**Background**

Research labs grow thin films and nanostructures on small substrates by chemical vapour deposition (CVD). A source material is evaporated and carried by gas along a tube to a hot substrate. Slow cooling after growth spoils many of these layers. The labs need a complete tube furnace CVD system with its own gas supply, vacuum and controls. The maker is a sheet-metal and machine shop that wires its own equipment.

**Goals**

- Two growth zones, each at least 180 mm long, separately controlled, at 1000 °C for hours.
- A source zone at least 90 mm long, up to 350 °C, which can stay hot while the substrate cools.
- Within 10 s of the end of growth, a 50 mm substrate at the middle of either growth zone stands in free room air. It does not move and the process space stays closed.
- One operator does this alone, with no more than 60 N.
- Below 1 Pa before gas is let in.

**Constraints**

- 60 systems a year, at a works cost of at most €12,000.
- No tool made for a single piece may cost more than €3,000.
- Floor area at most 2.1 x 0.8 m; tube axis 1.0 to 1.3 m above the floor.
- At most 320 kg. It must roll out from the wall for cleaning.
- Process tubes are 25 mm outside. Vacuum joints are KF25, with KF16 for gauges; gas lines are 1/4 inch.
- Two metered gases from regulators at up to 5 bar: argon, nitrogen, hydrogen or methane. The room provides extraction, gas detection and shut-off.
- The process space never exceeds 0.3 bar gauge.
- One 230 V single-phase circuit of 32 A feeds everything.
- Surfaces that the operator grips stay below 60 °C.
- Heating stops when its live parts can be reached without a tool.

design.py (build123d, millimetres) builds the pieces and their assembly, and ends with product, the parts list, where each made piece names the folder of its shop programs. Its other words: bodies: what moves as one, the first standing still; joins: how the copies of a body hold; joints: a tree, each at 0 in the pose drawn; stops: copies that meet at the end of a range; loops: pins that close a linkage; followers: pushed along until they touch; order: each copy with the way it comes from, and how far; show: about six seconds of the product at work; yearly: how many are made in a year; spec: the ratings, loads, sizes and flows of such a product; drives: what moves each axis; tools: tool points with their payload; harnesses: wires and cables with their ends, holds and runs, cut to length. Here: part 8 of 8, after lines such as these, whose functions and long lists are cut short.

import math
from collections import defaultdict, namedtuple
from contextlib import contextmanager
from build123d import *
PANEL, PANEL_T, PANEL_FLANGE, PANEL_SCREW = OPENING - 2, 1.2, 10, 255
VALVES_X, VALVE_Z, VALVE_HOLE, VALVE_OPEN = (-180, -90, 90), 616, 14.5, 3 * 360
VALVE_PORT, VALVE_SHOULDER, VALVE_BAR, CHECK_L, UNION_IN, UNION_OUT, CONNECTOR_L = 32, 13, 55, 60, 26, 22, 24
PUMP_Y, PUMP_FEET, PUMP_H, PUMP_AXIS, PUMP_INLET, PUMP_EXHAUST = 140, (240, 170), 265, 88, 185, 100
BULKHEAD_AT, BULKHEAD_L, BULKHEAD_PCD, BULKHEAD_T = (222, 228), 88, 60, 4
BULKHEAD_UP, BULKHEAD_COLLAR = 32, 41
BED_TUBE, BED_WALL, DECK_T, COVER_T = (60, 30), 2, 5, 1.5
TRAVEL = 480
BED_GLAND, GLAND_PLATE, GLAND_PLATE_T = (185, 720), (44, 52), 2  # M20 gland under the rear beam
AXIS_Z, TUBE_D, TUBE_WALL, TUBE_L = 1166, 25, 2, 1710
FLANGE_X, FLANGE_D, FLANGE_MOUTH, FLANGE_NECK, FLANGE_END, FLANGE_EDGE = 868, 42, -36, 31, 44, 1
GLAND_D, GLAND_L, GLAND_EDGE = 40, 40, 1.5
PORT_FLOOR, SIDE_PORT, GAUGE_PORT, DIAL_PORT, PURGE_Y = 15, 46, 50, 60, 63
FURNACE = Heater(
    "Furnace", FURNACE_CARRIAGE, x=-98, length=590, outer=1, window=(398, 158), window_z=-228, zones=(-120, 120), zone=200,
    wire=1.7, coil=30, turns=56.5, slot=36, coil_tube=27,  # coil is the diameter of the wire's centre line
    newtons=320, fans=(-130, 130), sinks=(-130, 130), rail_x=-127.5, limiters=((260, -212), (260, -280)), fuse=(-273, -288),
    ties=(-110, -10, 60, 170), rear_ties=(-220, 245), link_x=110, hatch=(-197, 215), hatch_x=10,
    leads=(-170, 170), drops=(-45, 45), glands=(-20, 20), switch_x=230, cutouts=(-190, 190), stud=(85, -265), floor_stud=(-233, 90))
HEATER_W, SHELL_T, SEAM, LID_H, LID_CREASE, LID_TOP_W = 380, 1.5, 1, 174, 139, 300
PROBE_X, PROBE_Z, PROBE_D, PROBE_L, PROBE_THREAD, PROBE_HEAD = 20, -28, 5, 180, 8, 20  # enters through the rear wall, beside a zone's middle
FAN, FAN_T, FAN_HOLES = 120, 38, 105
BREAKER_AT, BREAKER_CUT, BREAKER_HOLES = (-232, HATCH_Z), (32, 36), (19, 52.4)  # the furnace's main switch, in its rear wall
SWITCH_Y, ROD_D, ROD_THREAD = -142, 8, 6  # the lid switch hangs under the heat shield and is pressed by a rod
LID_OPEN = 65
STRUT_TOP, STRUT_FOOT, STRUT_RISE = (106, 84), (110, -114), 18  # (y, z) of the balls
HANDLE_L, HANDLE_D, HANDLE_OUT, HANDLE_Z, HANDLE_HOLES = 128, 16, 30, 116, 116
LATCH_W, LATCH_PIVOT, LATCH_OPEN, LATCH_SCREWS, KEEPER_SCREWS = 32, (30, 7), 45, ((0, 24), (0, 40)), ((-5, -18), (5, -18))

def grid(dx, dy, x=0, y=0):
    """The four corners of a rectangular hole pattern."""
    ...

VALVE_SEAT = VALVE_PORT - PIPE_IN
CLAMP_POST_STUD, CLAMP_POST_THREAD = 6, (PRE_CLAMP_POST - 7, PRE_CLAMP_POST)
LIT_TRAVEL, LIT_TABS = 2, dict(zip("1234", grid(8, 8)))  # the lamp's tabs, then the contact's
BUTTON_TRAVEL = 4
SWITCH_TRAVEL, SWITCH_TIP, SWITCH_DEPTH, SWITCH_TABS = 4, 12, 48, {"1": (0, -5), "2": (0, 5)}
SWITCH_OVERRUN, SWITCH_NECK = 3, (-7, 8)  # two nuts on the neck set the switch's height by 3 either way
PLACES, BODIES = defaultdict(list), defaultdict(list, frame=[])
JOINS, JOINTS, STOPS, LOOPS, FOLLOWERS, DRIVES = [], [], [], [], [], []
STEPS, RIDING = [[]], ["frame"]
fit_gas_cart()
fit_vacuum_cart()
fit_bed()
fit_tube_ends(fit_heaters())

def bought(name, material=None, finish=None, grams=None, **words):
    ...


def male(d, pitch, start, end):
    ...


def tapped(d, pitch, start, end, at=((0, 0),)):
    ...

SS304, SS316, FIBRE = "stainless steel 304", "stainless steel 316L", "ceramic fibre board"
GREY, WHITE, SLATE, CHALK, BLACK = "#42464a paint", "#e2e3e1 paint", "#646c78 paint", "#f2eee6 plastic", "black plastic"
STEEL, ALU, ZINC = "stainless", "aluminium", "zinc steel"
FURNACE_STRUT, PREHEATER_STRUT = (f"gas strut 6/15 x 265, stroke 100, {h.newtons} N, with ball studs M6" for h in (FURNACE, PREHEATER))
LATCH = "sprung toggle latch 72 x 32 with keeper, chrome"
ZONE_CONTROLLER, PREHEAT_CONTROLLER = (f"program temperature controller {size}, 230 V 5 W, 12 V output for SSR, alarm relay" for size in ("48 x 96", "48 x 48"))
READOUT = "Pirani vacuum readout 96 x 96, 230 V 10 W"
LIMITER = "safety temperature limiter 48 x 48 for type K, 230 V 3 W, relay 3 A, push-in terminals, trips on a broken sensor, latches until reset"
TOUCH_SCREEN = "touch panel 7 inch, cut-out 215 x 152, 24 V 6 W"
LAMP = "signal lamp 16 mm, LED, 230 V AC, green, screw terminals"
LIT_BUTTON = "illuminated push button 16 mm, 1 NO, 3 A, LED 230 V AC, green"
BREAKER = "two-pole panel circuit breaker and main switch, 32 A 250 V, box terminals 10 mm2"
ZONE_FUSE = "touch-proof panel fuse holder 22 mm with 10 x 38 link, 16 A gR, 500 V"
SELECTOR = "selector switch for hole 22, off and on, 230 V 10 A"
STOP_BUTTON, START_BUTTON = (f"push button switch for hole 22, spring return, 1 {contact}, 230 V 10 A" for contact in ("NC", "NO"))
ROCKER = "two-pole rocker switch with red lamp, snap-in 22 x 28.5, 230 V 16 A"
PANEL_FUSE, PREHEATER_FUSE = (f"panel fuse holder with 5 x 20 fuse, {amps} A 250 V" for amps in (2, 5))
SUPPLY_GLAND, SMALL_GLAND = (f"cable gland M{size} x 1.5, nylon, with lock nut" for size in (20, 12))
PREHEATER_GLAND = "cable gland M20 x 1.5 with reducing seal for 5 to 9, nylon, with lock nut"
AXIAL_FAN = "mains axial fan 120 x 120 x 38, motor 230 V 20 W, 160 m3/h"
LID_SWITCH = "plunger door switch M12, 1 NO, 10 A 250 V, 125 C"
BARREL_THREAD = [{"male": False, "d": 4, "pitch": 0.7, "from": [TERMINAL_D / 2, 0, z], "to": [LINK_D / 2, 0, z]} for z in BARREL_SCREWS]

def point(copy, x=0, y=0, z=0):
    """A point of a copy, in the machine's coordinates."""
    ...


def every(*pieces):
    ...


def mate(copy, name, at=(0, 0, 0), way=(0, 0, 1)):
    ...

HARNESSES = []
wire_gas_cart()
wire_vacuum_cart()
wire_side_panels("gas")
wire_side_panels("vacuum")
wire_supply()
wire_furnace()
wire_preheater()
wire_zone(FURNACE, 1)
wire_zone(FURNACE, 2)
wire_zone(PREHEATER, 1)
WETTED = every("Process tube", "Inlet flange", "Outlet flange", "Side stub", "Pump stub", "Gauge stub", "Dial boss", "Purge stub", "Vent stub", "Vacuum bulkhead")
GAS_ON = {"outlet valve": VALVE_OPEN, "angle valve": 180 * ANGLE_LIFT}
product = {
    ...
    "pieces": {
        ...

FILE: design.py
        "Furnace strut stud": bought(FURNACE_STRUT, "zinc steel", ZINC, 7, threads=[male(6, 1, -STRUT_RISE, -STRUT_RISE - 8)]),
        "Preheater strut tube": bought(PREHEATER_STRUT, "stainless steel 304", STEEL, 72),
        "Preheater strut rod": bought(PREHEATER_STRUT, "steel C45", "chrome", 36),
        "Preheater strut stud": bought(PREHEATER_STRUT, "zinc steel", ZINC, 7, threads=[male(6, 1, -STRUT_RISE, -STRUT_RISE - 8)]),
        "Lid bumper": bought("push-in stem bumper, head 10 x 2, hole 5, sheet 1.5, 80 Shore A", "silicone", "white rubber", 0.3),
        "Lid handle": bought("bar handle 16 x 128, M5 at 116", "aluminium", ALU, 85, threads=tapped(5, 0.8, 0, 12, [(-HANDLE_HOLES / 2, 0), (HANDLE_HOLES / 2, 0)])),
        "Latch base": bought(LATCH, "zinc", "chrome", 22),
        "Latch cap": bought(LATCH, "zinc", "chrome", 15),
        "Latch hasp": bought(LATCH, "zinc", "chrome", 30),
        "Latch keeper": bought(LATCH, "zinc", "chrome", 10, threads=tapped(3, 0.5, 0, 6, KEEPER_SCREWS)),
        "Zone controller": bought(ZONE_CONTROLLER, "ABS", "#9a9c98 plastic", 190),
        "Zone controller display": bought(ZONE_CONTROLLER, "acrylic", "#2c2024 plastic", 2),
        "Zone controller clamp": bought(ZONE_CONTROLLER, "ABS", "grey plastic", 9),
        "Preheat controller": bought(PREHEAT_CONTROLLER, "ABS", "#9a9c98 plastic", 120),
        "Preheat controller display": bought(PREHEAT_CONTROLLER, "acrylic", "#2c2024 plastic", 2),
        "Preheat controller clamp": bought(PREHEAT_CONTROLLER, "ABS", "grey plastic", 9),
        "Vacuum readout": bought(READOUT, "ABS", "#34363a plastic", 520),
        "Vacuum readout display": bought(READOUT, "acrylic", "#3f7a3c plastic", 2),
        "Vacuum readout clamp": bought(READOUT, "ABS", "grey plastic", 20),
        "Touch screen": bought(TOUCH_SCREEN, "ABS", "#76787e plastic", 850),
        "Touch screen display": bought(TOUCH_SCREEN, "acrylic", "#aab6e0 plastic", 12),
        "Touch screen clamp": bought(TOUCH_SCREEN, "ABS", "grey plastic", 20),
        "Lamp body": bought(LAMP, "PC", BLACK, 9, threads=[male(16, 1, 0, -14)]),
        "Lamp lens": bought(LAMP, "PC", "#19c878 plastic", 1),
        "Lamp nut": bought(LAMP, "PA6", BLACK, 1, threads=tapped(16, 1, 0, -4)),
        "Lit button body": bought(LIT_BUTTON, "PC", BLACK, 10, threads=[male(16, 1, 0, -14)]),
        "Lit button cap": bought(LIT_BUTTON, "PC", "#19c878 plastic", 1.5),
        "Lit button nut": bought(LIT_BUTTON, "PA6", BLACK, 1, threads=tapped(16, 1, 0, -4)),
        "Selector body": bought(SELECTOR, "PA6", "chrome", 40, threads=[male(22, 1, 0, -16)]),
        "Selector knob": bought(SELECTOR, "PC", BLACK, 5),
        "Selector nut": bought(SELECTOR, "PA6", BLACK, 2, threads=tapped(22, 1, 0, -6)),
        "Stop button body": bought(STOP_BUTTON, "PA6", "chrome", 40, threads=[male(22, 1, 0, -16)]),
        "Stop button cap": bought(STOP_BUTTON, "PC", "#c0443c plastic", 5),
        "Stop button nut": bought(STOP_BUTTON, "PA6", BLACK, 2, threads=tapped(22, 1, 0, -6)),
        "Start button body": bought(START_BUTTON, "PA6", "chrome", 40, threads=[male(22, 1, 0, -16)]),
        "Start button cap": bought(START_BUTTON, "PC", "#35c09a plastic", 5),
        "Start button nut": bought(START_BUTTON, "PA6", BLACK, 2, threads=tapped(22, 1, 0, -6)),
        "Rocker housing": bought(ROCKER, "PA6", BLACK, 11),
        "Rocker": bought(ROCKER, "PC", "#d0201c plastic", 3.8),
        "Power inlet": bought("IEC appliance inlet C14, 10 A, with fuse, snap-in", "PA6", BLACK, 14),
        "Preheater fuse": bought(PREHEATER_FUSE, "bakelite", BLACK, 8, threads=[male(12, 1, 0, -10)]),
        "Preheater fuse nut": bought(PREHEATER_FUSE, "PA6", BLACK, 0.5, threads=tapped(12, 1, -PANEL_T, -PANEL_T - 3)),
        "Preheater gland": bought(PREHEATER_GLAND, "PA6", BLACK, 11, threads=[male(20, 1.5, 0, -9)]),
        "Preheater gland nut": bought(PREHEATER_GLAND, "PA6", BLACK, 1.5, threads=tapped(20, 1.5, -GLAND_PLATE_T, -GLAND_PLATE_T - 5)),
        "Preheater cord clamp": bought("rubber-lined steel P-clip 6.5 mm, 12 wide, M4", "zinc steel", ZINC, 5),
        "Clamp post": bought("hexagon spacer 7 x 10 with stud M4 x 6, stainless", SS304, STEEL, 3, threads=[male(4, 0.7, 0, -CLAMP_POST_STUD), *tapped(4, 0.7, *CLAMP_POST_THREAD)]),
        "Panel fuse": bought(PANEL_FUSE, "bakelite", BLACK, 8, threads=[male(12, 1, 0, -10)]),
        "Panel fuse nut": bought(PANEL_FUSE, "PA6", BLACK, 0.5, threads=tapped(12, 1, -PANEL_T, -PANEL_T - 3)),
        "Supply gland": bought(SUPPLY_GLAND, "PA6", BLACK, 10, threads=[male(20, 1.5, 0, -9)]),
        "Supply gland nut": bought(SUPPLY_GLAND, "PA6", BLACK, 1.5, threads=tapped(20, 1.5, -GLAND_PLATE_T, -GLAND_PLATE_T - 5)),
        "Gauge gland": bought(SMALL_GLAND, "PA6", BLACK, 4, threads=[male(12, 1.5, 0, -9)]),
        "Gauge gland nut": bought(SMALL_GLAND, "PA6", BLACK, 0.6, threads=tapped(12, 1.5, -PANEL_T, -PANEL_T - 4)),
        "Deck grommet": bought(f"oblong rubber grommet, slot 84 x 24, sheet {DECK_T}", "rubber EPDM", "black rubber", 6),
        "Small deck grommet": bought(f"oblong push-in rubber grommet, slot 50 x 20, sheet {DECK_T}", "rubber EPDM", "black rubber", 4),
        "Lead bush": bought("flanged steatite bush, hole 16, bore 12", "ceramic steatite", CHALK, 2),
        "Blind bush": bought("flanged steatite plug, hole 16", "ceramic steatite", CHALK, 4),
        "Long DIN rail": bought("top-hat rail 35 x 7.5, 300 long", "zinc steel", ZINC, 105),
        "Short DIN rail": bought("top-hat rail 35 x 7.5, 180 long", "zinc steel", ZINC, 63),
        "Wiring duct": bought("slotted wiring duct 40 x 40, cut to 360", "PVC", "grey plastic", 75),
        "Wiring duct lid": bought("cover strip for wiring duct 40, cut to 360", "PVC", "grey plastic", 36),
        "Riser duct": bought("slotted wiring duct 40 x 40, cut to 200", "PVC", "grey plastic", 42),
        "Riser duct lid": bought("cover strip for wiring duct 40, cut to 200", "PVC", "grey plastic", 20),
        "Cable clip": bought("nylon P-clip 6 mm, 10 wide, M4, black", "PA6", BLACK, 0.65, flexible=True),
        "Tie mount": bought("self-adhesive tie mount 19 x 19", "PA6", "white plastic", 0.9),
        "Breaker": bought(BREAKER, "PA6 V0", BLACK, 200, threads=tapped(3, 0.5, -SHELL_T, -8, grid(*BREAKER_HOLES))),
        "Breaker toggle": bought(BREAKER, "PA6 V0", "white plastic", 10),
        "Motor breaker": bought("motor protection circuit breaker 2.5 to 4 A, 230 V, for top-hat rail", "PA6 V0", "grey plastic", 260),

        "Contactor": bought("contactor 3-pole 25 A with 1 NO, coil 230 V AC", "PA6 V0", "grey plastic", 380),
        "Heater contactor": bought("contactor 4-pole 25 A AC-1 with 1 NO, coil 230 V AC, push-in terminals", "PA6 V0", "grey plastic", 390),
        "Distribution block": bought("one-pole distribution terminal block for top-hat rail, 41 A, ten push-in ways to 6 mm2", "PA6 V0", "grey plastic", 85),
        "Control fuse": bought("rail fuse holder with 10 x 38 link, 2 A gG, 500 V", "PA6 V0", "white plastic", 65),
        "Temperature limiter": bought(LIMITER, "PC V0", "#9a9c98 plastic", 120),
        "Temperature limiter display": bought(LIMITER, "acrylic", "#2c2024 plastic", 2),
        "Temperature limiter clamp": bought(LIMITER, "PC V0", "grey plastic", 9),
        "Zone fuse": bought(ZONE_FUSE, "PA6 V0", BLACK, 35, threads=[male(22, 1.5, 0, -12)]),
        "Zone fuse nut": bought(ZONE_FUSE, "PA6 V0", BLACK, 2, threads=tapped(22, 1.5, -SHELL_T, -SHELL_T - 5)),
        "Terminal": bought("four-wire feed-through terminal for top-hat rail, 32 A, 4 mm2", "PA6 V0", "grey plastic", 16),
        "Earth terminal": bought("four-wire rail earth terminal 4 mm2", "PA6 V0", "green plastic", 22),
        "Rail end stop": bought("end bracket for top-hat rail, 9.5 wide", "PA6", "grey plastic", 12),
        "Power supply": bought("power supply for top-hat rail, 230 V to 24 V, 2.5 A, 60 W", "PA6 V0", "grey plastic", 600),
        "Logic controller": bought("PLC CPU, 6 in, 4 out, 90 wide, 24 V 8 W", "PA6 V0", "dark grey plastic", 380),
        "Analogue module": bought("PLC analogue module, 4 in, 2 out, 45 wide, 24 V 2 W", "PA6 V0", "dark grey plastic", 190),
        "Solid state relay": bought("zero-crossing solid state relay 230 V 40 A, input 12 V", "PBT-GF30 V0", "white plastic", 103),
        "Fan frame": bought(AXIAL_FAN, "aluminium A380", "black paint", 341, threads=tapped(4, 0.7, 0, 6, grid(FAN_HOLES, FAN_HOLES))),
        "Fan rotor": bought(AXIAL_FAN, "PBT-GF30", BLACK, 209),
        "Lid switch": bought(LID_SWITCH, "PBT-GF30 V0", BLACK, 22, threads=[male(12, 1, *SWITCH_NECK)]),
        "Lid switch plunger": bought(LID_SWITCH, "stainless steel 304", STEEL, 7, threads=[male(3, 0.5, SWITCH_TIP, SWITCH_TIP + ROD_THREAD - 1)]),
        "Lid switch nut": bought(LID_SWITCH, "zinc steel", ZINC, 3, threads=tapped(12, 1, 0, 3)),
        "Thermal cut-out": bought("bimetal thermal cut-out, opens at 120 C, closes again when cool, 10 A 250 V", "ceramic steatite", CHALK, 8),
        "Thermocouple": bought("double thermocouple 2 x K, alumina sheath 5 x 180, thread M8, four-pin socket, 1250 C", "ceramic Al2O3", CHALK, 40, threads=[male(PROBE_THREAD, 1.25, 0, PROBE_THREAD)]),
        "Coil terminal": bought("two-screw barrel terminal 6 mm2 30 A, stainless, 500 C", "stainless steel 304", STEEL, 10, threads=BARREL_THREAD),
        "Terminal screw": bought("ISO4026 M4x4", "stainless steel 304", STEEL, 0.35),
        "Lead cleat": bought("weld-on wire cleat 8 x 0.8, stainless, bent round the leads", "stainless steel 304", STEEL, 1.8),
        "USB plug": bought("moulded USB-A coupling of the programming lead", "PVC", "#3c3c9c plastic", 9),
        "Lead grip": bought("snap-in strain relief bush 10 x 16 for a 4 mm lead", "PA6", BLACK, 2),
        "Hank tie": bought("nylon tie 2.5 wide, cut off", "PA66", "white plastic", 0.1, flexible=True),
    },
    "bodies": BODIES,
    "joins": JOINS,
    "joints": JOINTS,
    "stops": STOPS,
    "loops": LOOPS,
    "followers": FOLLOWERS,
    "drives": DRIVES,
    "tools": [{"on": "Sample boat-2", "at": [FURNACE.x + FURNACE.zones[0], 0, AXIS_Z], "payload_kg": 0.05}],
    "harnesses": HARNESSES,
    "order": STEPS[0],
    "show": [
        {"move": {"gas 1 valve": 720, "gas 2 valve": 720, "outlet valve": 720, "angle valve": 1440, "pump": 720}, "seconds": 1},
        {"move": {"start button": BUTTON_TRAVEL, "preheater start": LIT_TRAVEL}, "seconds": 0.2},
        {"move": {"start button": 0, "preheater start": 0, "furnace fan 1": 720, "furnace fan 2": 720, "preheater fan 1": 720}, "seconds": 0.4},
        {"move": {"carriage": TRAVEL}, "seconds": 1.5},
        {"move": {"furnace latch": LATCH_OPEN, "preheater latch": LATCH_OPEN}, "seconds": 0.4},
        {"move": {"furnace lid": LID_OPEN, "preheater lid": LID_OPEN}, "seconds": 1.2},
        {"move": {"preheater carriage": TRAVEL / 2}, "seconds": 0.6},
        {"move": {"carriage": 0, "preheater carriage": 0}, "seconds": 1.2},
        {"move": {"furnace lid": 0, "preheater lid": 0}, "seconds": 1},
        {"move": {"furnace latch": 0, "preheater latch": 0}, "seconds": 0.3},
    ],
    "spec": {
        "size": [1860, 700, 1343],
        "grams": 246000,
        "volts": 230, "watts": 6400, "range_c": [20, 1200], "mbar": 0.005, "bar": 0.2,
        "vacuum": WETTED, "wetted": WETTED + every("Sample boat", "Tube plug", "Plug wire", "Tank shell", "Tank cap", "Gas line"), "meets": ["Ar", "N2", "H2", "CH4"],
        "hot": {**dict.fromkeys(every("Furnace coil"), 1200), **dict.fromkeys(every("Preheater coil"), 400)},
        "mates": [
            mate("Inlet flange-1", "KF25 flange", (FLANGE_END, 0, 0), (1, 0, 0)),
            mate("Outlet flange-1", "KF25 flange", (FLANGE_END, 0, 0), (1, 0, 0)),
            *[mate(stub, "KF25 flange") for stub in every("Side stub", "Pump stub")],
            mate("Gauge stub-1", "KF16 flange"),
            mate("Vacuum bulkhead-1", "KF25 flange", (0, 0, BULKHEAD_UP)),
            mate("Vacuum bulkhead-1", "KF25 flange", (0, 0, BULKHEAD_UP - BULKHEAD_L), (0, 0, -1)),
            *[mate(gland, "quick coupling 25", (-GLAND_L, 0, 0), (-1, 0, 0)) for gland in every("Seal gland")],
            mate("Process tube-1", "tube 25", (0, 0, TUBE_L / 2)),
            mate("Dial boss-1", "G1/4"),
            mate("Purge stub-1", "weld end 6.35", (0, 0, PURGE_Y - VALVE_SEAT)),
            mate("Flow controller block-1", "MFC foot", way=(0, 0, -1)),
        ],
        "flows": [{"of": "argon", "bar": 0.2, "in": point(f"Bulkhead union-{k}", z=UNION_OUT - 4), "out": point("Vacuum pump-1", PUMP_INLET, 0, PUMP_H - 10),
                   "open": {f"gas {k} valve": VALVE_OPEN, **GAS_ON}, "shut": {f"gas {k} valve": 0, **GAS_ON}} for k in (1, 2)],
        "loads": [{"in": "Tank shell-1", "bar": 30}, {"joint": "carriage", "newtons": 300}],
    },
}
